Subject: Ball launcher for table tennis clubs

Hello,

Our clubs and training schools want a table tennis ball launcher for players who practise alone. It hangs on the far end of an ordinary table, collects the balls that come back and plays them again. We expect to sell 4,000 a year for five years, and the factory cost should stay below 280 euros.

Tables are 1,525 mm wide, with tops 12 to 25 mm thick. A steel rail up to 50 mm wide and 80 mm deep runs under the top, flush with its edge. Balls should be collected over the whole width. We supply the catch net; it stands on two 8 mm rods, and a cord ties each outer corner.

It should hold 200 balls (size 40+, up to 40.6 mm) and play up to 90 a minute. We need up to 15 m/s and 80 turns of spin a second: topspin, backspin, sidespin either way, and mixtures. It must play serves that bounce first on its own side, drives and lobs, and reach both sidelines in the deep half of the player's court. Each ball may differ from the last in place, speed and spin. Drills are set from a phone.

One person carries it and hangs it up, so it may weigh 10 kg at most, without net and balls. Packed away, it must fit a cupboard 500 mm wide and 1,000 mm high.

It runs on our 24 V, 180 W adapter, with a 5.5 x 2.5 mm plug. It is used indoors, four hours a day, among the fine dust that balls shed. Children use it too: keep fingers out of everything that moves, and let nothing drop when the power fails.

How you make it, and where, is up to you.

Regards,
Purchasing, training equipment

The designer's answer:

## What 90 different balls a minute ask

Each shot gets 60/90 = 0.67 s. In that time the head must aim anew and the wheels must change speed.

- **Wheel speed:** 15 m/s, plus the ball's rim at 80 turns a second (π × 0.04 × 80 = 10 m/s), makes 25 m/s.
- **Sideways aim:** the pan axis stands 0.22 m behind the table's edge. The widest target is the sideline, 0.685 m beyond the net: atan(0.762 / 2.28) = 18.5°.
- **Hanging load:** 9.0 kg and 200 balls of 2.7 g weigh 94 N. With the centre of mass taken at the box's middle, 127 mm from the table's edge, that is 11.9 N m.

## Balls through the middle of the axes

The stack of balls has to reach a head that moves about three axes. I send it through the axes themselves: up a riser in the column, through a hollow pan spindle, round an elbow on the tilt axis, and out through a hollow roll axis. The head then moves without dragging a ball hose.

| Choice | Alternative | Why it loses |
|---|---|---|
| Two wheels that roll about the outlet | Three fixed wheels | Three motors at their 2.7 A limit take 8.1 A; the adapter gives 7.5 A |
| | One wheel and a fixed pad | The ball rolls along the pad, so speed dictates spin |
| Ball path through hollow axes | Flexible hose to the head | A 43 mm hose must twist through 135° and bend with pan and tilt |
| Gutters that fold upright | Fixed gutters | 1,593 mm wide in a 500 mm cupboard |
| Balance spring at the tilt | Motor alone | Of the 1.75 N m available, the head needs an estimated 1.45 when level and about 1.7 at −20° |

Ball path and bearings settle each other. A 6810 bearing has a 50 mm bore, which leaves 3.3 to 3.6 mm of spindle wall under the pan seats. The path narrows to 42 mm at the spindle's tip, 1.4 mm more than the largest ball. The same bearing serves pan and roll, four in all.

## Wheels that grip without crushing

The wheels are 56 mm across and 36 mm apart. A 40 mm ball presses each 8 mm thick foam tyre in by 2 mm. At 10,000 rpm the rim runs at π × 0.056 × 167 = 29 m/s. The grip, about 30 N, is an estimate still to be tested.

Tyre and hub have an inertia of about 1.2 × 10⁻⁵ kg m². A change of 20 m/s at the rim is 714 rad/s, so 0.04 N m needs 0.22 s, plus a little for the rotor. Brushless motors suit four hours a day, as they have no brushes to wear.

## Three axes, and what drives them

| Axis | Range | Drive | At the joint | Need |
|---|---|---|---|---|
| Pan | ±22° | NEMA 17 stepper, 100:20 | 0.35 N m, half of holding | 0.18 N m for 44° in 0.66 s, at 0.025 kg m² |
| Tilt | −20 to 40° | Gear motor 0.65 N m, 82:30 | 1.75 N m | 0.3 to 0.4 N m beyond the spring (estimate) |
| Roll | −90 to 45° | NEMA 14 stepper, 88:20 | 0.39 N m | Mainly inertia; the wheel motors sit on opposite sides |

With the head level, the balance spring is stretched by 17 mm: 17 × 2.75 N/mm = 47 N, on a 23 mm lever, gives 1.1 N m. The rest of the moment keeps the gear teeth on one flank; without power, a brake that is still missing has to hold it.

The elbow's mouth leans 10°, the middle of the tilt range, so the ball path never kinks by more than 30°. A drum on the elbow closes the housing's window from inside and still laps it by 3° at both hard stops.

## Collecting and lifting

Gutters slope at 3.5° into the box. Under a funnel, a star wheel with five pockets pushes balls into the riser; 18 rpm gives 90 a minute. The motor's 0.7 N m is 17 N at the balls' 42 mm radius. Rubber touches the ball, and nylon spokes inside carry the push. The wheel reverses to clear a jam, and three springs on it stir the heap.

## Hanging on the table

A disc lies on the table top, and two bent arms press up from below. With the caps 76 mm inside the disc pad's edge, each takes 11.9 / 0.076 / 2 = 78 N. The weight cocks the arms in their sockets and locks them there; a set screw keeps each one in place for carrying. Each arm slides by 25 mm for the table's thickness. The clamp hinges on a die-cast mount, screwed to the chassis and the box's floor.

## Pieces and processes for an aim of 280 euros

Twenty thousand robots can carry mould tools, so covers and ducts are moulded. The cost aim keeps the 2 mm sheet parts on laser and press brake, without stamping tools, and makes pan and roll share one bearing and one pinion. Steppers with a home switch save two encoders.

| Pieces | Material | Process and what it asks |
|---|---|---|
| Box, gutters, column, shells | ABS | Moulded; 2.5 to 3 mm walls, draft, shells split at a seam |
| Spindle cap, pan frame, elbow, carrier | PA6-GF30 | Moulded; bearing seats machined |
| Riser, gears | Acetal | Moulded; slides well on balls and steel |
| Face ring, marks, column strip | PC | Moulded |
| Chassis, cheeks, motor brackets | Galvanised steel, 2 mm | Laser and bend; one inner radius, 2 mm |
| Gutter yokes | Steel DC01, 2 mm | Laser and bend, coated |
| Clamp mount, bracket | Aluminium A380 | Die-cast; holes cut in a jig |
| Arms | Steel S355 tube, 14 × 2 | Bent at 25 mm radius, coated |
| Pinions; wheel hubs | Free-cutting steel; aluminium | Turned, the pinions also hobbed |
| Feed wheel, pads; tyres | Natural rubber; foam | Pressed or die-cut; moulded |

Motors, bearings, circlips, clinch nuts, grommets and screws are bought.

## Looms, assembly and service

Two 8 mm looms leave the column and loop outside, one to the pan housing and one to the head. The loops, and the roll drive's leads across the tilt joint, take up all three movements, so no slip ring is needed. The main board sits on a hatch in the floor, under the chassis and away from ball dust.

The feeder and column are built on the chassis and lowered into the box. The pan frame goes on the spindle, then the launcher, with a cheek slid in from each side, then the spring, shells, gutters and clamp. The hatch comes off with four screws and brings the board with it.

## Check against the brief

The model that follows doesn't yet have the full roll, the outlet flap, the tilt brake, and the finger guards or force limit named below. It can't be released without them and the phone's app, least of all without the flap and the brake.

- **Table 12 to 25 mm, rail 50 × 80 mm:** met; the caps start 63 mm inside the edge, and the arms pass 104 mm below the top. At 25 mm only 19 mm of tube stays in the socket, so its grip is to be tested.
- **Full 1,525 mm width:** met. The rims span 1,593 mm and the open troughs 1,552 mm. Gutters 26 mm shorter would leave only 1,473 mm open where the tip fittings overhang them, and miss 26 mm at each corner; these leave 1,473 + 2 × 26 = 1,525 mm.
- **Net:** met; two sockets for 8 mm rods, and a cord slot at each tip.
- **200 balls:** met by volume, about 130 in the box, filled to its rim, and 150 in one layer in the gutters.
- **90 a minute:** feed speed met; the feed joint's 150°/s gives 125. Friction in the kinked stack is to be tested.
- **15 m/s with 80 turns a second:** rim speed met, 29 against 25 m/s; grip to be tested.
- **Spin:** pure spins met. Mixtures partly missed: 135° of roll leaves out a 45° band, topspin with heavier sidespin one way and backspin with heavier sidespin the other. Roll must reach 90° both ways, with its hard stops moved clear of the pinion; the head loom's slack and a full roll of 0.6 s, plus ramps, are then to be tested.
- **Sidelines:** met, 22° against 18.5°.
- **Serves, drives and lobs:** the range is −20 to 40°; landing points to be tested.
- **Each ball different:** pan met, 37° in about 0.44 s. At top speed a full roll takes 0.45 s and a full tilt sweep 0.56 s, plus ramps; both are to be tested.
- **Phone:** missed until the app is written. The main board carries a bought Bluetooth Low Energy module, with a pairing key and a lamp in the back wall; the radio's range from under the steel chassis is to be tested.
- **Mass:** met as drawn, 9.0 of 10 kg; the flap, the tilt brake and any finger guards aren't in that sum, and must share the 0.96 kg left.
- **Cupboard:** met, 437 mm wide with the arms swung back, and 919 mm high.
- **Adapter:** met with little to spare; all peaks draw 7.4 of 7.5 A. The jack takes its 5.5 x 2.5 mm plug.
- **Fingers:** tilt window met; outlet, feed wheel and the gap under the head missed. The tyres enter the ball path 43 mm behind the opening, and a fixed guard would stop the ball. A flush flap that opens only outward must close the outlet, with a switch that brakes the wheels when it stays open; its toll on speed, spin and aim is to be tested. The slow feed wheel can also be reached through the balls, and a finger can be caught between the lowered head and the pan housing. Both motors' encoders are wired to the controller, but the function that must stop the feed or tilt drive and back it off when a finger blocks it isn't in the model yet; its force is to be tested. Even then fingers aren't kept out, so both places stay open: they need guards, unless the buyer, still to be asked, allows a limited force instead.
- **Power failure:** missed; the tilt has no brake. It needs one that springs shut without current and can be released by hand, to free a caught finger. By the estimate above it must hold at least 0.4 × 30 / 82 = 0.15 N m on the tilt motor's shaft; its place in the pan housing is to be worked out. What it draws beyond the adapter's last 0.1 A must come off the wheel motors' current limit.
- **Four hours a day, dust:** to be tested, with the fatigue of looms and balance spring at up to 90 × 60 × 4 = 21,600 moves a day. Bearings are shielded, not sealed.
- **280 euros:** not costed; pieces, tools and assembly must be priced before release. Shared bearings and pinions, laser-cut sheet and open-loop steppers serve it.

design.py (build123d, millimetres) builds the pieces and their assembly, and ends with product, the parts list, where each made piece names the folder of its shop programs. Its other words: bodies: what moves as one, the first standing still; joins: how the copies of a body hold; joints: a tree, each at 0 in the pose drawn; stops: copies that meet at the end of a range; couples: gears, screws, belts and cables; springs: their two ends; cables: drawn only; order: each copy with the way it comes from, and how far; show: about six seconds of the product at work; carries: the load of its use; yearly: how many are made in a year; spec: the ratings, loads, sizes and flows of such a product; turn: leaves its place by turning; drives: what moves each axis; tools: tool points with their payload. Part 1 of 4:

FILE: design.py
"""Table tennis serving robot: ball box with folding gutters and table clamp, feed wheel, and a two-wheel head that pans, tilts and rolls."""

import functools
import math

from build123d import *


# Common to all pieces
WALL = 2.5  # mouldings
DRAFT = 1
STEEL, BEND_R = 2, 2  # all sheet steel, and its inner bend radius
BALL_D, BORE_R, DUCT_WALL = 40, 21.5, 2.5  # a 40+ ball and its path
PILOT = {2.2: 1.7, 2.9: 2.3, 3.5: 2.8}  # thread-forming screws: cored hole
CLEAR = {2.2: 2.5, 2.9: 3.2, 3: 3.4, 3.5: 3.9, 4: 4.5}
BOSS = {2.2: 5, 2.9: 6.2, 3.5: 7.2}
WELL_D, WELL_BOSS_D, SEAM_STEP = 6.4, 9.6, 12  # a sunk screw head, and the boss round it; that reaches past the seam, so that the other half's boss is cored to its root
SEAM_FLOOR = 4.5 - SEAM_STEP

# Box
BOX_W, BOX_H, BOX_FRONT, BOX_BACK = 322, 270, -205, 14
BOX_D, BOX_MID = BOX_BACK - BOX_FRONT, (BOX_BACK + BOX_FRONT) / 2
BOX_WALL, BOX_DRAFT, BOX_CORNER_R, BOX_EDGE_R = 3, 0.6, 25, 5
KNEE_Z, KNEE_DRAFT = 66, 2  # the crease in the sides
TOWER_R = 65  # the back wall wraps the column
SILL_Z, SILL_X = 213, 155.5  # where the gutters empty
RECESS_W, RECESS_Z, RECESS_Y = 87, 154, -189
ROD_SOCKET_X, ROD_D, ROD_SOCKET_L = 76, 8, 40  # for the catch net's rods
PANEL_Z = 40
SWITCH_X, JACK_X, KEY_X, LAMP_X = 120, 88, -88, -112  # in the back wall
SWITCH_HOLE, JACK_HOLE, KEY_HOLE, LAMP_HOLE = (19.2, 12.9), 12.2, 7.2, 8.3
FOOT_Z = 8
FOOT_SCREWS, REAR_FOOT_SCREWS, MOUNT_FOOT_SCREWS = [(x, y) for x in (-123, 123) for y in (-155, -37)], [(-66, -2), (66, -2)], [(-38, -191.5), (38, -191.5)]
FLOOR_SCREWS = FOOT_SCREWS + REAR_FOOT_SCREWS + MOUNT_FOOT_SCREWS
MAIN_BOARD, MAIN_BOARD_AT = (110, 104), (47, -122, 12)
HATCH_Z, HATCH_LAP, HATCH_SCREWS = 2.6, 9, [(x, y) for x in (-40, 40) for y in (-57, 57)]  # the board comes out through the floor
MAIN_BOARD_HOLES = [(x, y) for x in (-50.5, 50.5) for y in (-47.5, 47.5)]
BOARD_T = 1.6

# Gutters, from the root's rim
GUTTER_X, GUTTER_L, GUTTER_FLOOR_L = 162.5, 618, 599
GUTTER_ROOT_DEPTH, GUTTER_TIP_DEPTH, GUTTER_SLOPE = 56, 17.5, 3.5
GUTTER_RIM, GUTTER_TIP_RIM = 5, 16
GUTTER_STEPS, GUTTER_STEP_L = ((11, 1.4), (21, 0.7)), 50  # depth and height of the stiffening at the hinge
GUSSETS, GUSSET_L = (-90, -45, 0, 45, 90), 34
YOKE_W, YOKE_FROM, YOKE_TO = 209, 2, 90
YOKE_SCREWS = [(x, y) for x in (12, 82) for y in (-94, 94)]
FOLD_X, FOLD_Z = 138, 260  # the gutter's pivot
FOLD_ANGLE, FOLD_STOP_R, PIN_BOSS = 90, 22, (11, 2.5)  # a second pin under the pivot ends the fold; both stand in bosses
FRICTION_WASHER = (6.2, 18, 2.5)  # squeezed to 1.9 between yoke and box: a pair brakes with about 2 N m, a gutter's whole moment
TIP_FITTING, TIP_FITTING_X = (34, 100, 15), 617  # the table's whole width stays open between the two fittings
TIP_SCREWS = [(6, -26), (6, 26)]
HINGE_PIN_D, HINGE_GRIP, HINGE_HEAD = 6, 9.5, (10, 1.8)
HINGE_GROOVE = (5, 0.75)  # for an E-clip DIN 6799 5

# Table clamp
PAD, PAD_X, PAD_Z, PAD_WING = (35, 50, 17), 130.5, 244, (11, 4)
CLAMP_Y, CLAMP_Z = -196, 282  # its hinge
LUG_X, LUG_R, EAR_HALF = 60, 9, 5.5
DIE_DRAFT = 1.5
BRACKET_W, BRACKET_FRONT, BRACKET_BACK, BRACKET_Z = 86, -222.6, -190.5, 237
CLAMP_PIN_X = BRACKET_W / 2 - 3.2 + HINGE_GRIP
TABLE_Z, DISC_PAD_T, DISC_PAD_HOLE, TONGUE_T = 275, 3, 8, 3.5
DISC_Y, DISC_R, DISC_RIM_Z, DISC_TOP_Z = -258, 50, 291, 297
DISC_SCREWS = [(-30, 8), (30, 8)]
ARM_X, ARM_Y, ARM_D, ARM_WALL = 19.5, -211.5, 14, 2
ARM_L, ARM_TOP, ARM_DROP, ARM_ANGLE = 187, 272, 108, 28
ARM_BEND_R = 25  # the tightest that this tube bears
ARM_SCREW_Z, ARM_SOCKET_D = 245, 24
ARM_RISE = 9  # the inner leg goes right through the bracket
ARM_CAP = (17.5, 24, 28, 3)  # sleeve, height, plate, plate's thickness
MOUNT_SCREWS, MOUNT_DEPTH, MOUNT_BOSS = [(x, z) for x in (-22, 22) for z in (90, 112)], 12.5, 8

# Feeder
CHASSIS_Z, CHASSIS_W, CHASSIS_FOOT, CHASSIS_FRONT, CHASSIS_BACK = 78, 222, 21, -178, -14
REAR_LEG_X, REAR_LEG = 54, (-10, 6, 22)  # under the column: its front, and its back at the foot and at the top
FEED_X, FEED_Y = -42, -115
POCKETS, POCKET_PITCH_R, STAR_R, STAR_Z, STAR_T = 5, 42, 56, 16, 12
TRACK_R, TRACK_H, TRACK_BOSS_R, TRACK_BOSS_ANGLES = 64, 48, 72, (130, 215, 330)
FUNNEL_SLOPE = 8
FEED_HUB_Z, FEED_HUB_TOP, FEED_HUB_D, FEED_FLANGE_R = 7.5, 33.5, 10, 18
SPOKE_R, SPOKE_BAR, SPOKE_T, SPOKE_H = 51, 14, 3, 9.5  # the hub's spokes, each with a cross bar, are the bones of the rubber fingers
RAIL, RAIL_T, RAIL_GAP = ((20.5, 0), (21.9, 60)), 2.2, 0.8  # one under and one over the wheel: they strip each ball out of its pocket, and lead it to the riser
FEED_SCREW_Z, FEED_SCREW_R = 10.5, 8.5
STIR_R, STIR_D, STIR_WIRE, STIR_L = 12, 6, 0.8, 50
RISER_BEND_R, RISER_Z, RISER_MOUTH = 54, 102, (2, 8)  # the mouth flares so much, over this length
RISER_SCREWS = [(-29, 200), (-29, 325), (29, 200), (29, 325), (4, 95)]
RISER_TAB = (-34, 12)  # middle and length of the tab that stands in the chassis

# Column
COLUMN_R, COLUMN_FOOT_R, COLUMN_WALL = 56.3, 54, 2.8
FLARE_Z, FLARE_R, COLUMN_TOP = 326, 66, 354
COLUMN_SCREWS = [(x, y) for x in (-44, 44) for y in (-16, 16)]
CAP_SCREW_R, CAP_SCREW_ANGLES = 58, (45, 125, 225, 315)  # one is out of step, so that the cap fits one way only
STRIP_W, STRIP_FROM, STRIP_TO = 24, 262, 323
LOOM_D, LOOM_ANGLE, LOOM_Z, LOOM_FLOOR_X = 8, 28, 232, 37.5  # where the two looms enter and leave the column
LOOM_HOLE = 15  # a loom's plug passes it lengthwise; a split grommet then closes it

# Pan and roll bearings 6810
RING_BORE, RING_OD, RING_W = 50, 65, 7
CLIP_GROOVE_D, CLIP_GROOVE_W, CLIP_T = 47, 2.15, 2
SPINDLE_D, SPINDLE_ROOT_R, NECK_END, NECK_LEAD = 50.02, 25.6, 4.8, 0.6  # the turned seat, the tube behind it, and what stands past the bearings
PAN_SEAT_D, PIVOT_SEAT_D = 64.95, 15.96  # bored

# Gears, module 1
MODULE, BACKLASH, GEAR_W = 1, 0.25, 8
PINION_TEETH, PAN_TEETH, ROLL_TEETH = 20, 100, 88
TILT_PINION_TEETH, TILT_TEETH = 30, 82
PINION_HUB_D, PINION_HUB_L = 13, 5.5
PINION_SCREW_Z = GEAR_W + PINION_HUB_L / 2
PAN_MOTOR_Y = MODULE * (PAN_TEETH + PINION_TEETH) / 2
ROLL_MOTOR_UP = MODULE * (ROLL_TEETH + PINION_TEETH) / 2
TILT_MOTOR_R = MODULE * (TILT_TEETH + TILT_PINION_TEETH) / 2 + 0.15  # opened, so that the mesh bears 0.5 of scatter either way; the head's weight takes up the play
GEAR_BORE_R = 27.5
GEAR_SCREWS = [(-31, -13), (-33, 14), (33, -14), (33, 14)]  # one is out of step, so that a gear fits one way only
MAGNET_D, MAGNET_H, PAN_MAGNET, ROLL_MAGNET = 4, 2, (28, 32), (37.5, 0)
MAGNET_POCKET, MAGNET_LIP, MAGNET_WINDOW = 4.2, 0.6, 3

# Ranges, and the hard stops just past them
PAN_RANGE, TILT_RANGE, OVERRUN, TILT_OVERRUN = [-22, 22], [-20, 40], 3, 2
ROLL_RANGE = [-90, 45]
STOP_D, PAN_STOP_R, PAN_STOP_ANGLE, ROLL_STOP_R, ROLL_STOP_AT = 7.6, 40, -105, 53, 91
CLINCH = {3: (4.2, 6.3, 1.5), 4: (5.4, 7.9, 2)}  # clinch nuts: hole, body and height

# Pan link
PAN_GEAR_Z, PAN_BEARINGS_Z = 363, (372, 396)
SPINDLE_TOP, SPINDLE_NOSE = 448, 13  # the spindle guides the balls up to the tilt axis; its tapered nose enters the bell mouth
DECK_Z, DECK_T, DECK = 383, 3, (62, -24, 85)  # its top, thickness, and half width, front and back
HUB_R, PAN_LUG_Z = 35.3, 366.5
CHEEK_X, CHEEK_W, CHEEK_FOOT = 43, 32, 19
CHEEK_TOP_W = 26  # it narrows upward, clear of the balance spring
CHEEK_FOOT_HOLES, CHEEK_SHELL_HOLES = [(11, -9), (11, 9)], [(-9, 45), (9, 45)]
TILT_BRACKET_X, TILT_BRACKET_HOLES, TILT_BRACKET_PEGS = -26, [(26, -47), (26, -67)], [(12, -43), (12, -71)]
PEG_D, LOCATING_PLAY = 3, 0.05  # pegs, rails and fences that locate a piece, and their play a side
TIE_HOLE, TIE_EDGE, TILT_TIE_Z = 3.2, 4.6, 405  # a lead is tied to an edge through a hole this far from it
FORK_Y, FORK_GRIP = (23, 74), 2.7  # where the housing grips the deck's edges
SHELF = (-55, -38, 371.9, 374.6)  # in the housing, between the loom and the pan gear's teeth: front, back, underside and top
JUNCTION_BOARD, JUNCTION_AT, JUNCTION_HOLES = (32, 54), (45, 58, 387), [(-11.5, -11), (11.5, 22.5)]
HOME_BOARD, HALL_X = (26, 10), 10
PAN_FLOOR_Z, PAN_ROOF_Z, PAN_OPENING_R = 357.5, 448, 62
# Housing, level by level: half width, front, widest at, back, fullness in front and behind, height in front and behind. In front the crease lies a little low, clear of the head at its stop
PAN_LEVELS = [(71, -66, 16, 100, 2.6, 2.2, PAN_FLOOR_Z, PAN_FLOOR_Z), (92, -66, 14, 120, 2.8, 2.3, 404, 384), (77, -41, 44, 106, 2.1, 2.6, 428, 428), (63, -27, 48, 92, 2, 2.8, PAN_ROOF_Z, PAN_ROOF_Z)]
PAN_FRONT_SCREW, PAN_BACK_SCREW = (-57.5, 364.2), (104, 398)
PAN_GROMMET_Z, GROMMET_HOLE = 378, 12
BARREL_R, BARREL_X, WINDOW_X, WINDOW = 47, 50, 30, (-66, 72)  # the window's angles from upright, forward positive
EAR_R, EAR_HIGH, EAR_TOE, EAR_BEVEL = 40, 29, 13, (-27, -41)
EAR_HOOK_Y, EAR_HOOK_Z, EAR_HOOK, EAR_BARB = 20, 20, (6, 2, 5), 0.6  # four hooks: width, thickness, and length past the rim
VENT_R, VENT_D, VENT_PITCH, EAR_RIB_PITCH = 15.5, 2.2, 4, 4

# Tilt link, from the tilt axis
TILT_Z, ROLL_UP = 450, 72
ROLL_Z = TILT_Z + ROLL_UP
TILT_MOTOR_ANGLE = 115  # behind upright
DRUM_R, DRUM_T, DRUM_X, DRUM_LAP = 43.4, 2.4, 31.5, 3  # a shutter on the elbow that closes the barrel's window from inside, and its lap in degrees
LEAD_NOTCH = (-17, -7, 21)  # in the drum's left edge: its angles and its end
ELBOW_R, ELBOW_LEAN, ELBOW_WALL = 58, 10, 3
BELL_R, BELL_AT = 24.6, 5  # the elbow's mouth; it narrows gently all the way to the bend, so that no ball wedges in it
PIVOT_FROM, PIVOT_X, PIVOT_BEARING = 26, 41, (8, 16, 5)  # bearing 688
PIVOT_BOSS_D, PIVOT_BOSS_FROM, SECTOR_PLAY = 22.6, 18, 0.25
SECTOR_X, SECTOR_SCREWS, SECTOR_MAGNET = 33, [(-10, 17), (-10, -17), (20, 0)], (31, 2)
ROLL_BEARINGS, ROLL_PLATE, ROLL_FLANGE_X = (67, 81), 79, 23  # ahead of the tilt axis
ROLL_HOME = (39, 76)
SEAM_TAB_W, STOP_WEB, STOP_BLEND = 11, (62, 88), 2  # the tabs at the elbow's seam; the roll stop's web along the bearing housing, from and to, and its blend
ROLL_SEAT_D, ROLL_FLOAT, SPACER = 64.98, 0.5, (50.2, 55)  # milled seats; the rear ring floats so much each way; the spacer between the inner rings
ROLL_PIN, SPRING_PIN = (-68, 104.7), (3, 10)  # a pin beside the pinion sets the roll gears' centre distance within 0.1
SPRING_X, SPRING_ARM, SPRING_ANGLE, SPRING_Y, LEVER_END_R, LEVER_DROP = 37, 24, 15, 21.5, 4.5, 7  # the balance spring hangs behind the right pivot
SPRING_D, SPRING_WIRE, SPRING_COILS, SPRING_FREE = 14.5, 1.8, 19, 53.5  # 2.75 N/mm, 68 N at most, and then 870 MPa in the hooks
SPRING_PITCH = 1.9  # its coils are wound just apart, so that it has no initial tension
STAPLE, STAPLE_EYE = (3.2, 8.4, 6.2), (3.2, 3)  # on the deck, for the spring's lower hook
# Neck, section by section: y, half width, bottom, top, fullness
NECK_ROWS = [(-64, 78, -6, 150, 2), (-44, 66, 1, 152, 2.4), (-20, 51, 9, 139, 2.5), (8, 43, 14, 106, 2.7), (27, 39, 16, 74, 2.7), (37, 33, 17, 51, 2.6)]
NECK_GAP = 1.5
NECK_VENTS, NECK_VENT = (104, 110, 116, 122, 128), (-56, -36, 2)  # beside the roll motor: their heights; front, back and width

# Head, ahead of the tilt axis
HEAD_R, HEAD_AT, HEAD_NOSE, HEAD_TAIL = 98, 122, 105, 100  # radius, its place, and the half axes of its front and back
HEAD_BACK, HEAD_RIM, HEAD_FACE = 64.5, 188, 191
FACE_R, FACE_T, BEZEL_R, OUTLET_R, BEZEL_TIP = 66, 2.5, 35.5, 26.5, 195
FACE_AT, FACE_TAB = 186.3, (5, 71)  # two tabs key the ring between the shells
FACE_FLAT, FACE_NICK = 63.6, 1.6  # the rim cuts the ring off flat above and below, with a nick in the middle
MARK, MARK_R = (10.5, 25), 49.7
HEAD_SEAM_SCREWS = [(s * up, ahead) for s in (-1, 1) for up, ahead in ((85, 100), (87, 128))]
HEAD_BRACKET_SCREWS = [(76, 118), (76, 140)]
HEAD_GROMMET = (24, 35)  # to the right of the head's centre, and ahead of it
CARRIER_FROM, CARRIER_TO, FLANGE_AT, FLANGE_T, FLANGE_R = 62, 165, 102, 3, 62
ROLL_GEAR_AT = 98
WHEEL_D, WHEEL_W, WHEEL_GAP, WHEEL_AT, WHEEL_HUB_D = 56, 16, 36, 138, 40
WHEEL_UP = (WHEEL_D + WHEEL_GAP) / 2
TYRE_DENSITY = 0.5  # g/cm3
WHEEL_BRACKET_X, WHEEL_BRACKET_HOLES = 16, [(13, 33), (13, 49)]
HUB_L, HUB_BOSS_D, HUB_RECESS, HUB_SCREW_Z = 23, 12, (35, 11), 19.5
LEAF_T, LEAF_W, LEAF_BEND_R, LEAF_SCREW_X, LEAF_AT = 0.18, 8, 1.5, -38, 109
BALL_AT = 113.1  # the waiting ball presses on the spring
HEAD_BOARD, HEAD_BOARD_AT, HEAD_BOARD_HOLES = (42, 40), (49, -8, 112), [(-5, 15), (8, -3)]
SENSOR_AT = (-12, -HEAD_BOARD_AT[1])  # on the board
SENSOR_FIN, SENSOR_SLOT = (27, 33.7, 120), (5.8, 2)  # between the ball sensor's lamp and eye: from, to and top; its slot in the board
LEAD_TIE_ANGLES = (-40, -79, -101)  # the lower wheel's lead is tied along the flange's rim

# Motors
NEMA17 = (42.3, 20, 31, 4.5)  # side, length, screw pitch, corner
NEMA14 = (35, 34, 26, 4)
NEMA_PILOT, NEMA_SHAFT = 22, (5, 20, 4.5, 15)  # shaft: diameter, length, over the flat, flat's length
GEARBOX_D, GEARBOX_OFF, GEAR_MOTOR_CAN, GEAR_MOTOR_SHAFT = 37, 7, (34.5, 43.8), (6, 21, 5.5, 12)
TILT_GEARBOX_L, FEED_GEARBOX_L, GEARBOX_PILOT = 24, 26.5, 12
GEARBOX_SCREWS = [(15.5 * math.cos(math.radians(a)), 15.5 * math.sin(math.radians(a)) - GEARBOX_OFF) for a in (30, 150, 270)]
WHEEL_MOTOR, WHEEL_SHAFT, WHEEL_MOTOR_SCREWS = (35, 40), (4, 16, 3.5, 13), [(-12.5, 0), (12.5, 0)]

X, Y, Z = Vector(1, 0, 0), Vector(0, 1, 0), Vector(0, 0, 1)
ON_FLOOR = (Align.CENTER, Align.CENTER, Align.MIN)


# ---------------------------------------------------------------- features


def lean(length, angle=DRAFT):
    return length * math.tan(math.radians(angle))


def polar(r, angle):
    return r * math.cos(math.radians(angle)), r * math.sin(math.radians(angle))


def peg(at, way, d, length, draft=0):
    """A round body, d across at its foot, that narrows by the draft."""
    plane = Plane(at, z_dir=way)
    return Solid.make_cone(d / 2, d / 2 - lean(length, draft), length, plane) if draft else Solid.make_cylinder(d / 2, length, plane)


def cut(*tools):
    add(list(tools), mode=Mode.SUBTRACT)


def boss(top, way, length, screw):
    """A screw boss from its free end down to its root."""
    return peg(top, way, BOSS[screw], length, -0.6)


def pilot(top, way, depth, screw):
    return peg(top, way, PILOT[screw], depth, 0.55)


def flat(points, plane=Plane.XY):
    return Face(Wire.make_polygon([plane.from_local_coords(p) for p in points]))


def turned(points):
    """The outline (r, z) revolved about Z."""
    return Solid.revolve(flat(points, Plane.XZ), 360, Axis.Z)


def wedge(plane, low, high, height):
    """A body between two outlines, height apart."""
    return Solid.make_loft([flat(low, plane).outer_wire(), flat(high, plane.offset(height)).outer_wire()], True)


def block(plane, x0, x1, y0, y1, height, draft=DRAFT):
    """A block that stands on the plane and narrows by the draft."""
    low, high = ([(x0 + e, y0 + e), (x1 - e, y0 + e), (x1 - e, y1 - e), (x0 + e, y1 - e)] for e in (0, lean(abs(height), draft)))
    return wedge(plane, low, high, height)


def span(x0, x1, y0, y1, z0, z1):
    return Solid.make_box(x1 - x0, y1 - y0, z1 - z0, Plane((x0, y0, z0)))


def rib(a, b, way, height, root=1.6, draft=0.6):
    """A rib whose root runs from a to b."""
    a, b = Vector(a), Vector(b)
    along, across = (b - a).normalized(), (b - a).cross(way).normalized()
    levels = [[p + way * h + along * (k * e) + across * (s * (root / 2 - e)) for p, k, s in ((a, 1, -1), (b, -1, -1), (b, -1, 1), (a, 1, 1))] for h, e in ((0, 0), (height, lean(height, draft)))]
    return Solid.make_loft([Wire.make_polygon(level) for level in levels], True)


def d_shaft(d, over_flat, z0, z1):
    """A D-shaped bore or shaft; the flat faces +Y."""
    return peg((0, 0, z0), Z, d, z1 - z0) - span(-d, d, over_flat - d / 2, d, z0 - 1, z1 + 1)


def teeth(count, first=0, last=None):
    """Involute teeth as a list of edges; tooth 0 points along +X."""
    pitch = MODULE * count / 2
    base, tip, root = pitch * math.cos(math.radians(20)), pitch + MODULE, pitch - 1.25 * MODULE
    involute = lambda r: math.tan(a := math.acos(min(base / r, 1))) - a
    half = lambda r: math.degrees((MODULE * math.pi / 2 - BACKLASH / 2) / (2 * pitch) + involute(pitch) - involute(r))
    radii, step, edges = (max(root, base), (max(root, base) + tip) / 2, tip), 360 / count, []
    for k in range(first, count if last is None else last + 1):
        up, down = ([polar(r, k * step + s * half(r)) for r in radii] for s in (-1, 1))
        feet = [polar(root, k * step + a) for a in (-half(root), half(root), step - half(root))]
        edges += [Edge.make_three_point_arc(*up), Edge.make_line(up[2], down[2]), Edge.make_three_point_arc(*down[::-1]), Edge.make_line(feet[1], feet[2])]
        if root < base:
            edges += [Edge.make_line(feet[0], up[0]), Edge.make_line(down[0], feet[1])]
    return edges


def quarter(along, out, fullness, steps=6):
    """Points of a full ellipse from the seam to its widest place, with draft at the seam."""
    turns = [math.pi / 2 * (k / steps) ** (fullness / 2) for k in range(steps + 1)]
    shares = [(math.sin(t) ** (2 / fullness), abs(math.cos(t)) ** (2 / fullness) if k < steps else 0) for k, t in enumerate(turns)]
    return [(out * u, along * v * (1 - 0.03 * u)) for u, v in shares]


def half_loft(levels, ruled):
    """A half body through rows of points; each row is closed across the seam."""
    return Solid.make_loft([Wire([Edge.make_spline(row, parameters=list(range(len(row)))), Edge.make_line(row[-1], row[0])]) for row in levels], ruled)


def right_of(x):
    return span(x, 400, -400, 400, -400, 700)


def wells(spots, floor, reach=110):
    """The sunk holes of screws that go in from +X."""
    return [peg((floor, a, b), X, WELL_D, reach, -0.6) for a, b in spots]


def seam_bosses(spots, side, inside, reach=70):
    """The right half takes a sunk screw; the left one its thread, in a spigot that locates the halves."""
    for a, b in spots:
        if side > 0:
            add(peg((-SEAM_STEP, a, b), X, WELL_BOSS_D - 0.2, SEAM_STEP + reach, -0.6) - (span(0, reach + 1, a - 8, a + 8, b - 8, b + 8) - inside))
            cut(peg((-SEAM_STEP, a, b), X, BOSS[2.9] + 0.2, 1.5), peg((-SEAM_STEP, a, b), X, CLEAR[2.9], 5), *wells([(a, b)], SEAM_FLOOR))
        else:
            add([boss((SEAM_STEP, a, b), X, reach, 2.9) & inside, peg((SEAM_STEP, a, b), -X, BOSS[2.9], 1.5)])
            deep = max(v.X for v in (peg((0, a, b), X, PILOT[2.9], reach) & inside).vertices())
            cut(pilot((SEAM_STEP - 1.5, a, b), X, min(deep - SEAM_STEP - 4, 22), 2.9))


def sheet_bend(y0, y1):
    """The bend between an upright (x from 0) and its foot (z from 0)."""
    reach = STEEL + BEND_R
    return (peg((reach, y0, reach), Y, 2 * reach, y1 - y0) - peg((reach, y0, reach), Y, 2 * BEND_R, y1 - y0)) & span(0, reach, y0, y1, 0, reach)


def sheet_foot(y0, y1, length, holes, d):
    with BuildPart() as foot:
        with BuildSketch() as plan:
            with Locations((STEEL + BEND_R, y0)):
                Rectangle(length - STEEL - BEND_R, y1 - y0, align=Align.MIN)
            fillet(plan.vertices().group_by(Axis.X)[-1], 3)
            with Locations(*holes):
                Circle(d / 2, mode=Mode.SUBTRACT)
        extrude(amount=STEEL)
        add(sheet_bend(y0, y1))
    return foot.part


# ---------------------------------------------------------------- box, gutters and clamp


def box_inset(z):
    """How far the front and back walls have drawn in at that height."""
    return lean(BOX_H - z, BOX_DRAFT)


@functools.cache
def tub(wall):
    """The box as one body, or the room inside a wall."""
    with BuildPart() as body:
        for z in (wall, KNEE_Z, BOX_H + wall):
            with BuildSketch(Plane.XY.offset(z)):
                with Locations((0, BOX_MID)):
                    Rectangle(BOX_W - 2 * (wall + box_inset(max(z, KNEE_Z)) + lean(max(KNEE_Z - z, 0), KNEE_DRAFT)), BOX_D - 2 * (wall + box_inset(z)))
        loft(ruled=True)
        fillet(body.edges().filter_by(Axis.Y).group_by(Axis.Z)[0], BOX_CORNER_R - wall)
        fillet([e for e in body.edges() if e.bounding_box().size.Y < 5 and e.bounding_box().size.Z + (e.center().Z < 10) > 0.5], BOX_EDGE_R - wall)
    with BuildPart() as tower:
        add(peg((0, 0, BOX_H + wall), -Z, 2 * (TOWER_R - wall), BOX_H, BOX_DRAFT))
        fillet(tower.edges().group_by(Axis.Z)[0], BOX_EDGE_R - wall)
    return body.part + tower.part


def fold_pins(side):
    """Where the heads of the gutters' pivots and stop pins bear, on the front (-1) or back (1)."""
    return [Vector(x, BOX_MID + side * (BOX_D / 2 + PIN_BOSS[1]), z) for z in (FOLD_Z, FOLD_Z - FOLD_STOP_R) for x in (FOLD_X, -FOLD_X)]


def box_holes(side):
    """What the front (-1) or back (1) slide forms."""
    y = BOX_MID + side * (BOX_D / 2 - 7)
    holes = [peg((p.X, y, p.Z), Y * side, HINGE_PIN_D + 0.2, 12) for p in fold_pins(side)]
    if side > 0:
        holes += [peg((x, y, PANEL_Z), Y, d, 12) for x, d in ((JACK_X, JACK_HOLE), (KEY_X, KEY_HOLE), (LAMP_X, LAMP_HOLE))]
        holes.append(span(SWITCH_X - SWITCH_HOLE[0] / 2, SWITCH_X + SWITCH_HOLE[0] / 2, y, y + 12, PANEL_Z - SWITCH_HOLE[1] / 2, PANEL_Z + SWITCH_HOLE[1] / 2))
    return holes


def box_notches():
    """The two sills and the clamp's recess."""
    sills = [block(Plane.XY.offset(SILL_Z), *sorted((s * (SILL_X + 0.6), s * 175)), BOX_FRONT - 10, BOX_BACK + 10, 60, -BOX_DRAFT) for s in (-1, 1)]
    return [*sills, block(Plane.XY.offset(RECESS_Z), 1 - RECESS_W / 2, RECESS_W / 2 - 1, BOX_FRONT - 10, BOX_FRONT + 10, 120, -BOX_DRAFT)]


def round_board(z, grow, height, draft=DRAFT):
    """A block that reaches past the main board's outline, about the board's middle."""
    (x, y), plane = (side / 2 + grow for side in MAIN_BOARD), Plane.XY.offset(z)
    return block(plane, -x, x, -y, y, height, draft)


HATCH = Pos(*MAIN_BOARD_AT[:2], HATCH_Z)


def hatch_recess():
    return HATCH * round_board(-HATCH_Z, HATCH_LAP + 0.5, HATCH_Z + WALL, 2)


def make_box():
    with BuildPart() as box:
        add(tub(0))
        for x in (-ROD_SOCKET_X, ROD_SOCKET_X):
            add(peg((x, BOX_BACK + ROD_D / 2, BOX_H), -Z, ROD_D + 2 * WALL, ROD_SOCKET_L + WALL, DRAFT))
        add([peg(p, Y * -side, PIN_BOSS[0], PIN_BOSS[1] + 1.5, -2) for side in (-1, 1) for p in fold_pins(side)])
        cut(tub(BOX_WALL))
        cut(*[peg((x, BOX_BACK + ROD_D / 2, BOX_H), -Z, ROD_D + 0.8, ROD_SOCKET_L, BOX_DRAFT) for x in (-ROD_SOCKET_X, ROD_SOCKET_X)])
        cut(*box_notches(), *box_holes(-1), *box_holes(1))
        add(HATCH * round_board(0, HATCH_LAP + BOX_WALL, 2 * WALL, 2))
        for x, y in FLOOR_SCREWS:
            add(peg((x, y, 1), Z, 15, FOOT_Z - 1, 2))
            cut(peg((x, y, 0), Z, 9.5, FOOT_Z - BOX_WALL, 2), peg((x, y, 0), Z, CLEAR[4], FOOT_Z))
        cut(hatch_recess(), HATCH * round_board(WALL, 0.7, WALL, -2))
        for x, y in HATCH_SCREWS:
            add(HATCH * boss((x, y, WALL + 8), -Z, 7, 2.9))
            cut(HATCH * pilot((x, y, WALL), Z, 8, 2.9))
    return box.part


def make_hatch():
    """Carries the main board; from its underside."""
    high = MAIN_BOARD_AT[2] - HATCH_Z
    with BuildPart() as hatch:
        add(round_board(0, HATCH_LAP, WALL))
        for x, y in MAIN_BOARD_HOLES:
            add(boss((x, y, high), -Z, high - 1, 2.9))
            cut(pilot((x, y, high), -Z, high - 1.8, 2.9))
        cut(*[peg((x, y, 0), Z, CLEAR[2.9], WALL) for x, y in HATCH_SCREWS])
    return hatch.part


@functools.cache
def trough(wall):
    """A gutter as one body, or the room inside it."""
    floor, land = lambda x: wall - GUTTER_ROOT_DEPTH + lean(x, GUTTER_SLOPE), YOKE_TO + 2 + BOX_WALL - wall  # the yoke lies sunk in the floor
    tip = (GUTTER_FLOOR_L - wall / 2, wall - GUTTER_TIP_DEPTH)
    profile = [(-5 - wall, wall), (-5 - wall, floor(-5 - wall)), (land, floor(land)), (land + 0.3, floor(land) + STEEL + 0.2), tip, (GUTTER_L - wall * 0.4, wall)]
    half = BOX_D / 2 - wall
    with BuildPart() as body:
        extrude(flat(profile, Plane.XZ), amount=BOX_D, both=True)
        add(wedge(Plane.YZ.offset(-20), *[[(s * (half + lean(z)), z) for s, z in ((-1, 5), (1, 5), (1, -60), (-1, -60))]] * 2, GUTTER_L + 40), mode=Mode.INTERSECT)
        fillet([e for e in body.edges() if e.center().X > GUTTER_FLOOR_L - 5 and abs(e.center().Y) > 50 and e.bounding_box().size.Z > 10], 12 - wall)
    return body.part


YOKE = Pos(0, 0, BOX_WALL - GUTTER_ROOT_DEPTH) * Rot(0, -GUTTER_SLOPE, 0)


def make_gutter():
    half, floor = BOX_D / 2, BOX_WALL - GUTTER_ROOT_DEPTH
    stop = BOX_W / 2 - box_inset(SILL_Z) - GUTTER_X  # the lip bears on the box under its sill
    with BuildPart() as gutter:
        add(trough(0))
        with BuildSketch(Plane.XY.offset(-BOX_WALL)) as rim:
            with Locations((-5, 0)):
                Rectangle(GUTTER_L + GUTTER_TIP_RIM + 5, BOX_D + 2 * GUTTER_RIM, align=(Align.MIN, Align.CENTER))
            fillet(rim.vertices().group_by(Axis.X)[-1], 18)
        extrude(amount=BOX_WALL)
        for depth, high in GUTTER_STEPS:
            add(block(Plane.XY.offset(-1), -5, GUTTER_STEP_L, -half - high, half + high, 1 - depth))
        cut(trough(BOX_WALL))
        cut(wedge(Plane.XZ.offset(-half - 20), *[[(-20, 5), (0, 5), (0, 0), (-0.6, -60), (-20, -60)]] * 2, BOX_D + 40))
        add(block(Plane.XY.offset(SILL_Z - BOX_H), stop, stop + 2.4, 6 - half, half - 6, -10, BOX_DRAFT))
        add(block(Plane.XY.offset(SILL_Z - BOX_H), stop, 3, 6 - half, half - 6, floor + BOX_H - SILL_Z, 2))
        for y in GUSSETS:
            add(rib((stop + 1, y * 0.94, floor - 0.5), (GUSSET_L - 6, y * 0.94, floor - 0.5), -Z, 13.5, 2) & wedge(Plane.XZ.offset(-half), *[[(-5, floor), (GUSSET_L, floor), (6, floor - 13.5), (-5, floor - 13.5)]] * 2, BOX_D))
        cut(*[peg((YOKE * Pos(x, y, 0.5)).position, -Z, CLEAR[4] + 0.3, BOX_WALL + 1, -1) for x, y in YOKE_SCREWS])
        cut(*[peg((TIP_FITTING_X + x, y, 0), -Z, CLEAR[2.9], BOX_WALL) for x, y in TIP_SCREWS])
    return gutter.part


def make_gutter_yoke():
    """A plate in the gutter's root; its two arms reach the pivots in the box, and their slots the stop pins."""
    reach, quadrant = STEEL + BEND_R, FOLD_STOP_R + 8
    x, _, z = (YOKE.inverse() * Pos(FOLD_X - GUTTER_X, 0, FOLD_Z - BOX_H)).position
    with BuildPart() as yoke:
        with BuildSketch(Plane.XZ.offset(YOKE_W / 2 - STEEL)) as arm:
            Polygon((YOKE_FROM, reach), (YOKE_TO, reach), (YOKE_TO, 16), (10, z + 7), (x - quadrant, z + 10), (x - quadrant, z - quadrant), (YOKE_FROM, z - quadrant), align=None)
            fillet(arm.vertices().group_by(Axis.X)[0].sort_by(Axis.Y)[0], FOLD_STOP_R)
            fillet(arm.vertices().filter_by(lambda v: v.Y > 10 and (v.X > 0 or v.Y > z)), 5)
            with Locations((x, z)):
                Circle(HINGE_PIN_D / 2 + 0.15, mode=Mode.SUBTRACT)
            with BuildLine(mode=Mode.PRIVATE):
                way = CenterArc((x, z), FOLD_STOP_R, -90 - GUTTER_SLOPE - FOLD_ANGLE, FOLD_ANGLE + 3)
            SlotArc(way, HINGE_PIN_D + 0.4, mode=Mode.SUBTRACT)
        extrude(amount=STEEL)
        add(Pos(0, -YOKE_W / 2) * Rot(0, 0, 90) * sheet_bend(-YOKE_TO, -YOKE_FROM))
        mirror(about=Plane.XZ)
        add(span(YOKE_FROM, YOKE_TO, reach - YOKE_W / 2, YOKE_W / 2 - reach, 0, STEEL))
        cut(*[peg((x, y, 0), Z, CLINCH[4][0], STEEL) for x, y in YOKE_SCREWS])
    return yoke.part


def hump(wall):
    width, length, height = TIP_FITTING
    with BuildPart() as body:
        with BuildSketch():
            RectangleRounded(width - 2 * wall, length - 2 * wall, 14 - wall)
        extrude(amount=height - wall, taper=12)
        fillet(body.edges().group_by(Axis.Z)[-1], 11 - wall)
    return body.part


def make_tip_fitting():
    """The net's corner cord hooks into its slot."""
    with BuildPart() as fitting:
        add(hump(0))
        cut(hump(WALL))
        for x, y in TIP_SCREWS:
            add(boss((x, y, 0), Z, 20, 2.9) & hump(WALL / 2))
            cut(pilot((x, y, 0), Z, 11.5, 2.9))
        with BuildSketch(Plane.XY.offset(TIP_FITTING[2])):
            SlotOverall(22, 4, rotation=90)
        extrude(amount=-4, mode=Mode.SUBTRACT)
    return fitting.part


HINGE_PROFILE = [(0, HINGE_HEAD[1]), (HINGE_HEAD[0] / 2 - 0.4, HINGE_HEAD[1]), (HINGE_HEAD[0] / 2, HINGE_HEAD[1] - 0.4), (HINGE_HEAD[0] / 2, 0), (HINGE_PIN_D / 2, 0), (HINGE_PIN_D / 2, -HINGE_GRIP - 2.1), (HINGE_PIN_D / 2 - 0.5, -HINGE_GRIP - 2.6), (0, -HINGE_GRIP - 2.6)]


def make_hinge_pin():
    with BuildPart() as pin:
        with BuildSketch(Plane.XZ):
            Polygon(*HINGE_PROFILE, align=None)
            with Locations((HINGE_GROOVE[0] / 2, -HINGE_GRIP)):
                Rectangle(1, HINGE_GROOVE[1], align=(Align.MIN, Align.MAX), mode=Mode.SUBTRACT)
        revolve(axis=Axis.Z)
    return pin.part


def make_table_pad():
    """Bears on the table's edge, and hides the gutter's pin."""
    width, height, thick = PAD
    with BuildPart() as pad:
        with BuildSketch():
            RectangleRounded(width, height, 6)
        extrude(amount=thick, taper=2)
        fillet(pad.edges().group_by(Axis.Z)[-1], 2)
        with BuildSketch():
            with Locations((PAD_WING[0], 0)):
                RectangleRounded(width, height - 1, 3)
        extrude(amount=PAD_WING[1])
        with BuildSketch():
            RectangleRounded(width - 7, height - 6, 3)
        extrude(amount=thick - 5, taper=2, mode=Mode.SUBTRACT)
    return pad.part


def lug_pocket(side):
    """The pin's head lies sunk in the lug."""
    with BuildPart() as pocket:
        with BuildSketch(Plane((side * CLAMP_PIN_X, CLAMP_Y, CLAMP_Z - 1.5), x_dir=Z, z_dir=X * side)):
            SlotOverall(14.6, 11.6)
        extrude(amount=LUG_X, taper=-2.5)
    return pocket.part


def mount_recess():
    """The room between the mount's walls and lugs; the wall under it stops the clamp when it stands upright."""
    half, back = RECESS_W / 2, Plane((0, RECESS_Y + BOX_WALL, 0), x_dir=X, z_dir=-Y)
    return [block(back.offset(BOX_WALL), 0.2 - half, half - 0.2, RECESS_Z, BOX_H + 40, 25, -DIE_DRAFT), block(back, 0.2 - half + lean(BOX_WALL, DIE_DRAFT), half - 0.2 - lean(BOX_WALL, DIE_DRAFT), CLAMP_Z - EAR_HALF + 0.3, BOX_H + 40, BOX_WALL, -DIE_DRAFT)]


@functools.cache
def mount_casting():
    """The robot hangs on this channel: it lines the recess, carries the clamp's two lugs, and runs down past the chassis to the floor."""
    half, back = RECESS_W / 2, Plane((0, RECESS_Y + BOX_WALL, 0), x_dir=X, z_dir=-Y)
    wide, deep = half + BOX_WALL + 0.6, RECESS_Y - BOX_FRONT - box_inset(RECESS_Z) - 0.3
    with BuildPart() as mount:
        add([block(back, -wide, wide, RECESS_Z - 4, BOX_H + 1, deep), block(back, -wide, wide, FOOT_Z, RECESS_Z, MOUNT_DEPTH), block(back, -half, half, BOX_H, CLAMP_Z - 4, BOX_WALL)])
        for side in (-1, 1):  # two pockets, with a rib between them
            cut(block(back.offset(BOX_WALL), *sorted((side * 1.7, side * (half - 0.2))), FOOT_Z + 3.4, RECESS_Z - 3.4, deep, -3))
        for side in (-1, 1):
            with BuildSketch(Plane((side * (half - 1), CLAMP_Y, 0), x_dir=Y * side, z_dir=X * side)) as lug:
                with Locations((0, BOX_H + 0.1)):
                    Rectangle(2 * LUG_R, CLAMP_Z + LUG_R - BOX_H, align=(Align.CENTER, Align.MIN))
                fillet(lug.vertices().group_by(Axis.Y)[-1], 6)
            extrude(amount=LUG_X - half + 1, taper=DRAFT)
        cut(*mount_recess(), lug_pocket(-1), lug_pocket(1))
        for x0, x1 in ((-half - 1, -30), (30, half + 1)):  # the bracket's stops
            add(block(back.offset(1), x0, x1, BRACKET_Z + 1, BRACKET_Z + 3.5, RECESS_Y + BOX_WALL - 1 - BRACKET_BACK + lean(TABLE_Z + DISC_PAD_T - BRACKET_Z - 3.5), 3))
        add([peg((x, RECESS_Y + 1, z), -Y, MOUNT_BOSS + 0.5, 5, 3) for x, z in MOUNT_SCREWS])
        add([block(back.offset(2), *sorted((x - math.copysign(4.5, x), math.copysign(half + 1, x))), FOOT_Z + 2, FOOT_Z + 7, 8, 3) for x, _ in MOUNT_FOOT_SCREWS])
    return mount.part


def make_clamp_mount():
    with BuildPart() as mount:
        add(mount_casting())
        cut(peg((-LUG_X, CLAMP_Y, CLAMP_Z), X, HINGE_PIN_D + 0.1, 2 * LUG_X))
        cut(*[peg((x, RECESS_Y + BOX_WALL, z), -Y, 4, 8) for x, z in MOUNT_SCREWS], *[peg((x, y, FOOT_Z), Z, 4, 8) for x, y in MOUNT_FOOT_SCREWS])  # tapped M4
    return mount.part


def clip_pockets():
    """Room for an E-clip beside each of the bracket's ears."""
    return [block(Plane.XY.offset(-2.5), *sorted((s * (BRACKET_W / 2 - 7), s * (BRACKET_W / 2 - 3.1))), CLAMP_Y - DISC_Y - 6, BRACKET_BACK - DISC_Y + 3, 6.1, -2) for s in (-1, 1)]


@functools.cache
def clamp_casting():
    """From the middle of the disc's tongue, on its underside."""
    level = TABLE_Z + DISC_PAD_T
    front, back, drop, half = BRACKET_FRONT - DISC_Y, BRACKET_BACK - DISC_Y, level - BRACKET_Z, BRACKET_W / 2
    hinge = (CLAMP_Y - DISC_Y, CLAMP_Z - level)
    with BuildPart() as casting:
        add(housing := block(Plane.XY, -half, half, front, back, -drop))
        cut(block(Plane.XY.offset(-drop), 3 - half, half - 3, front + 3, back - 3, drop, DIE_DRAFT))
        for side in (-1, 1):
            add(peg((side * ARM_X, ARM_Y - DISC_Y, 0), -Z, ARM_SOCKET_D, drop, DRAFT) & housing)
            add(block(Plane.XY, side * ARM_X - 9.5, side * ARM_X + 9.5, front + 1, ARM_Y - DISC_Y, -drop))
            add(rib((side * ARM_X, ARM_Y - DISC_Y + 8, 0), (side * ARM_X, back - 1, 0), -Z, drop, 4.4, DRAFT))
            cut(peg((side * ARM_X, ARM_Y - DISC_Y, -drop), Z, ARM_D - 0.5, drop, DIE_DRAFT))
        add([peg((0, 0, 0), Z, 2 * (DISC_R - 3), TONGUE_T, 2), block(Plane.XY, -half, half, front, back, TONGUE_T, 2)])
        for side in (-1, 1):  # the hinge's ears
            add(block(Plane.XY, *sorted((side * (half - 3), side * half)), hinge[0] - EAR_HALF, back, hinge[1] + LUG_R, 2))
        cut(*clip_pockets())
        for x in (-15, 0, 15):
            add(rib((x, -34, 1), (x, 38, 1), Z, 9, 2.8, 3))
        cut(*[peg((x, y, 0), Z, CLEAR[2.9], TONGUE_T, -3) for x, y in DISC_SCREWS])
    return casting.part


def make_clamp_bracket():
    level = TABLE_Z + DISC_PAD_T
    with BuildPart() as bracket:
        add(clamp_casting())
        for side in (-1, 1):
            cut(peg((side * ARM_X, ARM_Y - DISC_Y, TONGUE_T), -Z, ARM_D + 0.25, level + TONGUE_T - BRACKET_Z))
            cut(peg((side * ARM_X, ARM_Y - DISC_Y, ARM_SCREW_Z - level), -Y, 4, 15))
            cut(peg((side * (BRACKET_W / 2 - 4), CLAMP_Y - DISC_Y, CLAMP_Z - level), X * side, HINGE_PIN_D + 0.3, 12))
    return bracket.part


def dome(wall):
    """The disc's cover, from the tongue's underside."""
    level = TABLE_Z + DISC_PAD_T
    with BuildPart() as body:
        with BuildSketch(Plane.XZ) as section:
            with BuildLine():
                Polyline((0, DISC_TOP_Z - level - wall), (0, 0.5 - wall), (DISC_R - wall, 0.5 - wall), (DISC_R - 0.5 - wall, DISC_RIM_Z - level - wall))
                TangentArc((0, DISC_TOP_Z - level - wall), (DISC_R - 0.5 - wall, DISC_RIM_Z - level - wall), tangent=(1, 0))
            make_face()
            fillet(section.vertices().group_by(Axis.Y)[1], 4 - wall)
        revolve(axis=Axis.Z)
    return body.part


def disc_cover_notch():
    return block(Plane.XY, -BRACKET_W / 2 - 0.4, BRACKET_W / 2 + 0.4, BRACKET_FRONT - DISC_Y - 0.4, 70, TONGUE_T + 0.3, 2)


def make_disc_cover():
    with BuildPart() as cover:
        add(dome(0))
        cut(dome(WALL), disc_cover_notch())
        for x, y in DISC_SCREWS:
            add(boss((x, y, TONGUE_T), Z, 20, 2.9) & dome(WALL / 2))
            cut(pilot((x, y, TONGUE_T), Z, 10.5, 2.9))
    return cover.part


def make_disc_pad():
    with BuildPart() as pad:
        with BuildSketch():
            Circle(DISC_R - 3)
            with Locations((0, BRACKET_FRONT - DISC_Y - 1)):
                Rectangle(2 * DISC_R, DISC_R, align=(Align.CENTER, Align.MIN), mode=Mode.SUBTRACT)
            with Locations(*DISC_SCREWS):
                Circle(DISC_PAD_HOLE / 2, mode=Mode.SUBTRACT)
        extrude(amount=DISC_PAD_T)
    return pad.part


def make_arm():
    """From the leg that stands in the bracket, level with the free end. Under load it cocks and locks in its socket like a holdfast; the set screw keeps it when the robot is carried."""
    with BuildPart() as arm:
        with BuildLine(Plane.XZ):
            FilletPolyline((0, ARM_RISE), (0, -ARM_DROP), (ARM_L, -ARM_DROP), (ARM_L, 0), radius=ARM_BEND_R)
        with BuildSketch(Plane.XY.offset(ARM_RISE)):
            Circle(ARM_D / 2)
            Circle(ARM_D / 2 - ARM_WALL, mode=Mode.SUBTRACT)
        sweep()
    return arm.part


def make_arm_cap():
    sleeve, height, plate, thick = ARM_CAP
    with BuildPart() as cap:
        Cylinder(sleeve / 2, height, align=ON_FLOOR)
        with Locations((0, 0, height - thick)):
            Cylinder(plate / 2, thick, align=ON_FLOOR)
        Cylinder(ARM_D / 2 - 0.2, height - thick, align=ON_FLOOR, mode=Mode.SUBTRACT)
    return cap.part


# ---------------------------------------------------------------- feeder and column

TRACK_BOSSES = [polar(TRACK_BOSS_R, a) for a in TRACK_BOSS_ANGLES]
FEED_MOTOR_SCREWS = [(FEED_X + y, FEED_Y - x) for x, y in GEARBOX_SCREWS]
MOUNT_FLANGE_Y = RECESS_Y + BOX_WALL

def make_chassis():
    reach, half, drop = STEEL + BEND_R, CHASSIS_W / 2, CHASSIS_Z - FOOT_Z
    with BuildPart() as chassis:
        add([Pos(half, 0, 0) * Rot(0, 180, 0) * sheet_bend(CHASSIS_FRONT, CHASSIS_BACK), span(half - STEEL, half, CHASSIS_FRONT, CHASSIS_BACK, reach - drop, -reach)])
        add(Pos(half - STEEL, 0, -drop) * sheet_foot(CHASSIS_FRONT, CHASSIS_BACK, CHASSIS_FOOT + STEEL, [(x + STEEL - half, y) for x, y in FOOT_SCREWS if x > 0], CLINCH[4][0]))
        front, heel, back = REAR_LEG
        add([Pos(REAR_LEG_X, 0, 0) * Rot(0, 180, 0) * sheet_bend(front, back), wedge(Plane.YZ.offset(REAR_LEG_X - STEEL), *[[(front, -reach), (back, -reach), (heel, reach - drop), (front, reach - drop)]] * 2, STEEL)])
        add(Pos(REAR_LEG_X - STEEL, 0, -drop) * sheet_foot(front, heel, CHASSIS_FOOT + STEEL, [(x + STEEL - REAR_LEG_X, y) for x, y in REAR_FOOT_SCREWS if x > 0], CLINCH[4][0]))
        mirror(about=Plane.YZ)
        with BuildSketch():
            Circle(COLUMN_FOOT_R + 1)
            Rectangle(2 * (REAR_LEG_X - reach), 3 * COLUMN_FOOT_R, mode=Mode.INTERSECT)
            with Locations((0, CHASSIS_FRONT)):
                Rectangle(2 * (half - reach), CHASSIS_BACK - CHASSIS_FRONT, align=(Align.CENTER, Align.MIN))
                Rectangle(RECESS_W, CHASSIS_FRONT - MOUNT_FLANGE_Y - reach, align=(Align.CENTER, Align.MAX))
        extrude(amount=-STEEL)
        add(Pos(0, MOUNT_FLANGE_Y, -STEEL) * Rot(0, 0, 90) * sheet_bend(-RECESS_W / 2, RECESS_W / 2))
        with BuildSketch(Plane.XZ.offset(-MOUNT_FLANGE_Y - STEEL)) as flange:
            with Locations((0, BEND_R)):
                Rectangle(RECESS_W, 41, align=(Align.CENTER, Align.MIN))
            fillet(flange.vertices().group_by(Axis.Y)[-1], 4)
            with Locations(*[(x, z - CHASSIS_Z) for x, z in MOUNT_SCREWS]):
                Circle(CLEAR[4] / 2, mode=Mode.SUBTRACT)
        extrude(amount=STEEL)
        with BuildSketch():
            for spots, d in ((COLUMN_SCREWS, CLEAR[3.5]), ([(FEED_X + x, FEED_Y + y) for x, y in TRACK_BOSSES], CLEAR[2.9]), (FEED_MOTOR_SCREWS, CLEAR[3]), ([(FEED_X, FEED_Y)], GEARBOX_PILOT + 0.3), ([(-LOOM_FLOOR_X, 0), (LOOM_FLOOR_X, 0)], LOOM_HOLE)):
                with Locations(*spots):
                    Circle(d / 2)
            with Locations((0, RISER_TAB[0])):
                Rectangle(2 * DUCT_WALL + 0.3, RISER_TAB[1] + 0.3)
        extrude(amount=-STEEL, mode=Mode.SUBTRACT)
    return chassis.part


def key_notch():
    """A hex key reaches the hub's set screw through the track's wall."""
    return block(Plane.XY, -TRACK_R - 6, 2 - TRACK_R, -4.5, 4.5, FEED_SCREW_Z + 4, 3)


def make_feed_track():
    """About the feed wheel's axis; the balls leave along the tangent, toward +Y."""
    lane, end, height = POCKET_PITCH_R - BORE_R - 0.5, -FEED_Y - RISER_BEND_R - 0.4, TRACK_H - 0.6
    with BuildPart() as track:
        add([peg((0, 0, 0), Z, 2 * (TRACK_R + 3.3), height, 0.6), block(Plane.XY, lane - 3, TRACK_R + 3.2, -1, end + 5, height, 0.6)])
        cut(peg((0, 0, WALL), Z, 2 * TRACK_R, height, -0.6), block(Plane.XY.offset(WALL), lane, TRACK_R - 0.1, 0, end + 10, height, -0.6))
        cut(block(Plane.XY.offset(-1), lane - 3.4, TRACK_R + 10, end, end + 20, height + 2, -0.6))
        add(rib(*[(x, y, 1) for x, y in RAIL], Z, STAR_Z - RAIL_GAP - 1, RAIL_T))
        cut(peg((-GEARBOX_OFF, 0, 0), Z, 46, WALL), key_notch())
        for angle, (x, y) in zip(TRACK_BOSS_ANGLES, TRACK_BOSSES):
            add([peg((x, y, 0), Z, BOSS[2.9] + 0.8, TRACK_H, 0.6), rib((*polar(TRACK_R + 1.5, angle), 0), (x, y, 0), Z, height - 1, 2.2)])
            cut(pilot((x, y, 0), Z, TRACK_H / 2 - 1, 2.9), pilot((x, y, TRACK_H), -Z, TRACK_H / 2 - 1, 2.9))
    return track.part


def spokes(z):
    """Five T-shaped ribs that stand at that height."""
    spoke = [rib((3.5, 0, z), (SPOKE_R, 0, z), Z, SPOKE_H, SPOKE_T), rib((SPOKE_R, -SPOKE_BAR / 2, z), (SPOKE_R, SPOKE_BAR / 2, z), Z, SPOKE_H, SPOKE_T)]
    return [body.rotate(Axis.Z, 360 * k / POCKETS) for k in range(POCKETS) for body in spoke]


def feed_hub_moulding():
    """From the chassis' top."""
    d, length, over_flat, _ = GEAR_MOTOR_SHAFT
    with BuildPart() as hub:
        add([peg((0, 0, STAR_Z), -Z, FEED_HUB_D + 0.3, STAR_Z - FEED_HUB_Z, DRAFT), peg((0, 0, STAR_Z), Z, FEED_HUB_D, FEED_HUB_TOP - STAR_Z, 0.6), peg((0, 0, STAR_Z), -Z, 2 * FEED_FLANGE_R, WALL, DRAFT)])
        add(spokes(STAR_Z))
        add(block(Plane.XY.offset(STAR_Z - 1), -3.1, 3.1, 3.5, FEED_SCREW_R + 0.2, FEED_HUB_Z + 1 - STAR_Z))
        deep = length - STEEL - FEED_HUB_Z  # the D-bore narrows to the shaft's size at its end
        cut(peg((0, 0, FEED_HUB_Z), Z, d + 0.24, deep, 0.55) - block(Plane.XY.offset(FEED_HUB_Z), -d, d, over_flat - d / 2 + 0.12, d, deep, -0.55), pilot((0, 0, FEED_HUB_TOP), -Z, 12.5, 2.9))
    return hub.part


def make_feed_hub():
    with BuildPart() as hub:
        add(feed_hub_moulding())
        cut(peg((0, 0, FEED_SCREW_Z), Y, 3, FEED_SCREW_R + 1))  # tapped M3
    return hub.part


def make_feed_wheel():
    """A rubber sleeve over the hub's spokes: a finger gives about 0.2 mm a newton."""
    with BuildPart() as wheel:
        with BuildSketch() as star:
            Circle(STAR_R)
            with PolarLocations(POCKET_PITCH_R + 15, POCKETS, 180 / POCKETS):
                SlotCenterToCenter(30, 2 * BORE_R, mode=Mode.SUBTRACT)
            fillet(star.vertices().filter_by(lambda v: math.hypot(v.X, v.Y) > STAR_R - 0.1), 2.5)
            Circle(FEED_HUB_D / 2 - 0.2, mode=Mode.SUBTRACT)  # stretched over the hub
        extrude(amount=STAR_T)
        cut(*spokes(0))
    return wheel.part


def make_feed_cap():
    """Holds the wheel down; its pegs carry the stirring springs."""
    height, seat = FEED_HUB_TOP - STAR_Z - STAR_T, STIR_D - 2 * STIR_WIRE + 0.3
    with BuildPart() as cap:
        add(turned([(CLEAR[2.9] / 2, height), (FEED_FLANGE_R - 4, height), (FEED_FLANGE_R - WALL, 0), (FEED_FLANGE_R, 0), (FEED_FLANGE_R - 2, height + WALL), (CLEAR[2.9] / 2, height + WALL)]))
        for k in range(3):
            x, y = polar(STIR_R, 120 * k)
            add([peg((x, y, height + WALL), Z, seat, 5, 0.55), peg((x, y, height + WALL + 5), Z, seat - 2 * lean(5, 0.55), 2, 20)])
    return cap.part


def make_stirring_spring():
    with BuildPart() as spring:
        Cylinder(STIR_D / 2, STIR_L, align=ON_FLOOR)
        Hole(STIR_D / 2 - STIR_WIRE)
    return spring.part


def funnel_z(r):
    """The funnel's underside, from the track's top."""
    return lean(r - TRACK_R, FUNNEL_SLOPE)


def under_funnel(rise):
    """All that lies under the funnel's cone, raised by so much."""
    return turned([(0, -100), (400, -100), (400, funnel_z(400) + rise), (10, funnel_z(10) + rise), (0, funnel_z(10) + rise)])


def make_funnel():
    inset = BOX_WALL + box_inset(CHASSIS_Z + TRACK_H) + 0.6
    with BuildPart() as funnel:
        add(under_funnel(WALL) - under_funnel(0))
        with BuildSketch(Plane.XY.offset(-20)):
            with Locations((-FEED_X, BOX_MID - FEED_Y)):
                RectangleRounded(BOX_W - 2 * inset, BOX_D - 2 * inset, 4)
            with Locations((-FEED_X, -FEED_Y)):
                Circle(COLUMN_R, mode=Mode.SUBTRACT)
            with Locations((-FEED_X, MOUNT_FLANGE_Y + 2.5 - FEED_Y - 20)):
                RectangleRounded(2 * LUG_X + 2, 40, 3, mode=Mode.SUBTRACT)
            with BuildSketch(mode=Mode.SUBTRACT):  # the mouth; a corner stays, to roof the track's exit
                Circle(TRACK_R - 1)
                with Locations((FEED_FLANGE_R + 0.6, -10)):
                    RectangleRounded(80, 80, 10, align=Align.MIN, mode=Mode.SUBTRACT)
        extrude(amount=80, mode=Mode.INTERSECT)
        add(rib(*[(x, y, 2) for x, y in RAIL], -Z, TRACK_H + 2 - STAR_Z - STAR_T - RAIL_GAP, RAIL_T) & under_funnel(WALL / 2))
        for angle, far in ((-18, 200), (5, 192), (28, 215), (150, 125), (205, 120)):
            add(rib((*polar(TRACK_BOSS_R + 4, angle), funnel_z(TRACK_BOSS_R + 4) + 1), (*polar(far, angle), funnel_z(far) + 1), -Z, 9))
        for x, y in TRACK_BOSSES:
            add(peg((x, y, 0), Z, 8, 2.5, -2))
            cut(peg((x, y, 0), Z, CLEAR[2.9], 5), peg((x, y, 3), Z, 6.6, 3, -2))
    return funnel.part


def riser_pipe(r, past=0):
    with BuildPart() as pipe:
        with BuildLine(Plane.YZ):
            TangentArc((-RISER_BEND_R, RISER_Z), (0, RISER_Z + RISER_BEND_R), tangent=(1, 0))
            Line((0, RISER_Z + RISER_BEND_R), (0, COLUMN_TOP + past))
        with BuildSketch(Plane((0, -RISER_BEND_R, RISER_Z), x_dir=-X, z_dir=Y)):
            Circle(r)
        sweep()
    return pipe.part


def riser_mouth():
    """Takes a ball that comes up to 3.5 off the bore's axis; the rails bring it within 2.6."""
    flare, length = RISER_MOUTH
    return peg((0, -RISER_BEND_R, RISER_Z), Y, 2 * (BORE_R + flare), length + 4, math.degrees(math.atan(flare / length)))
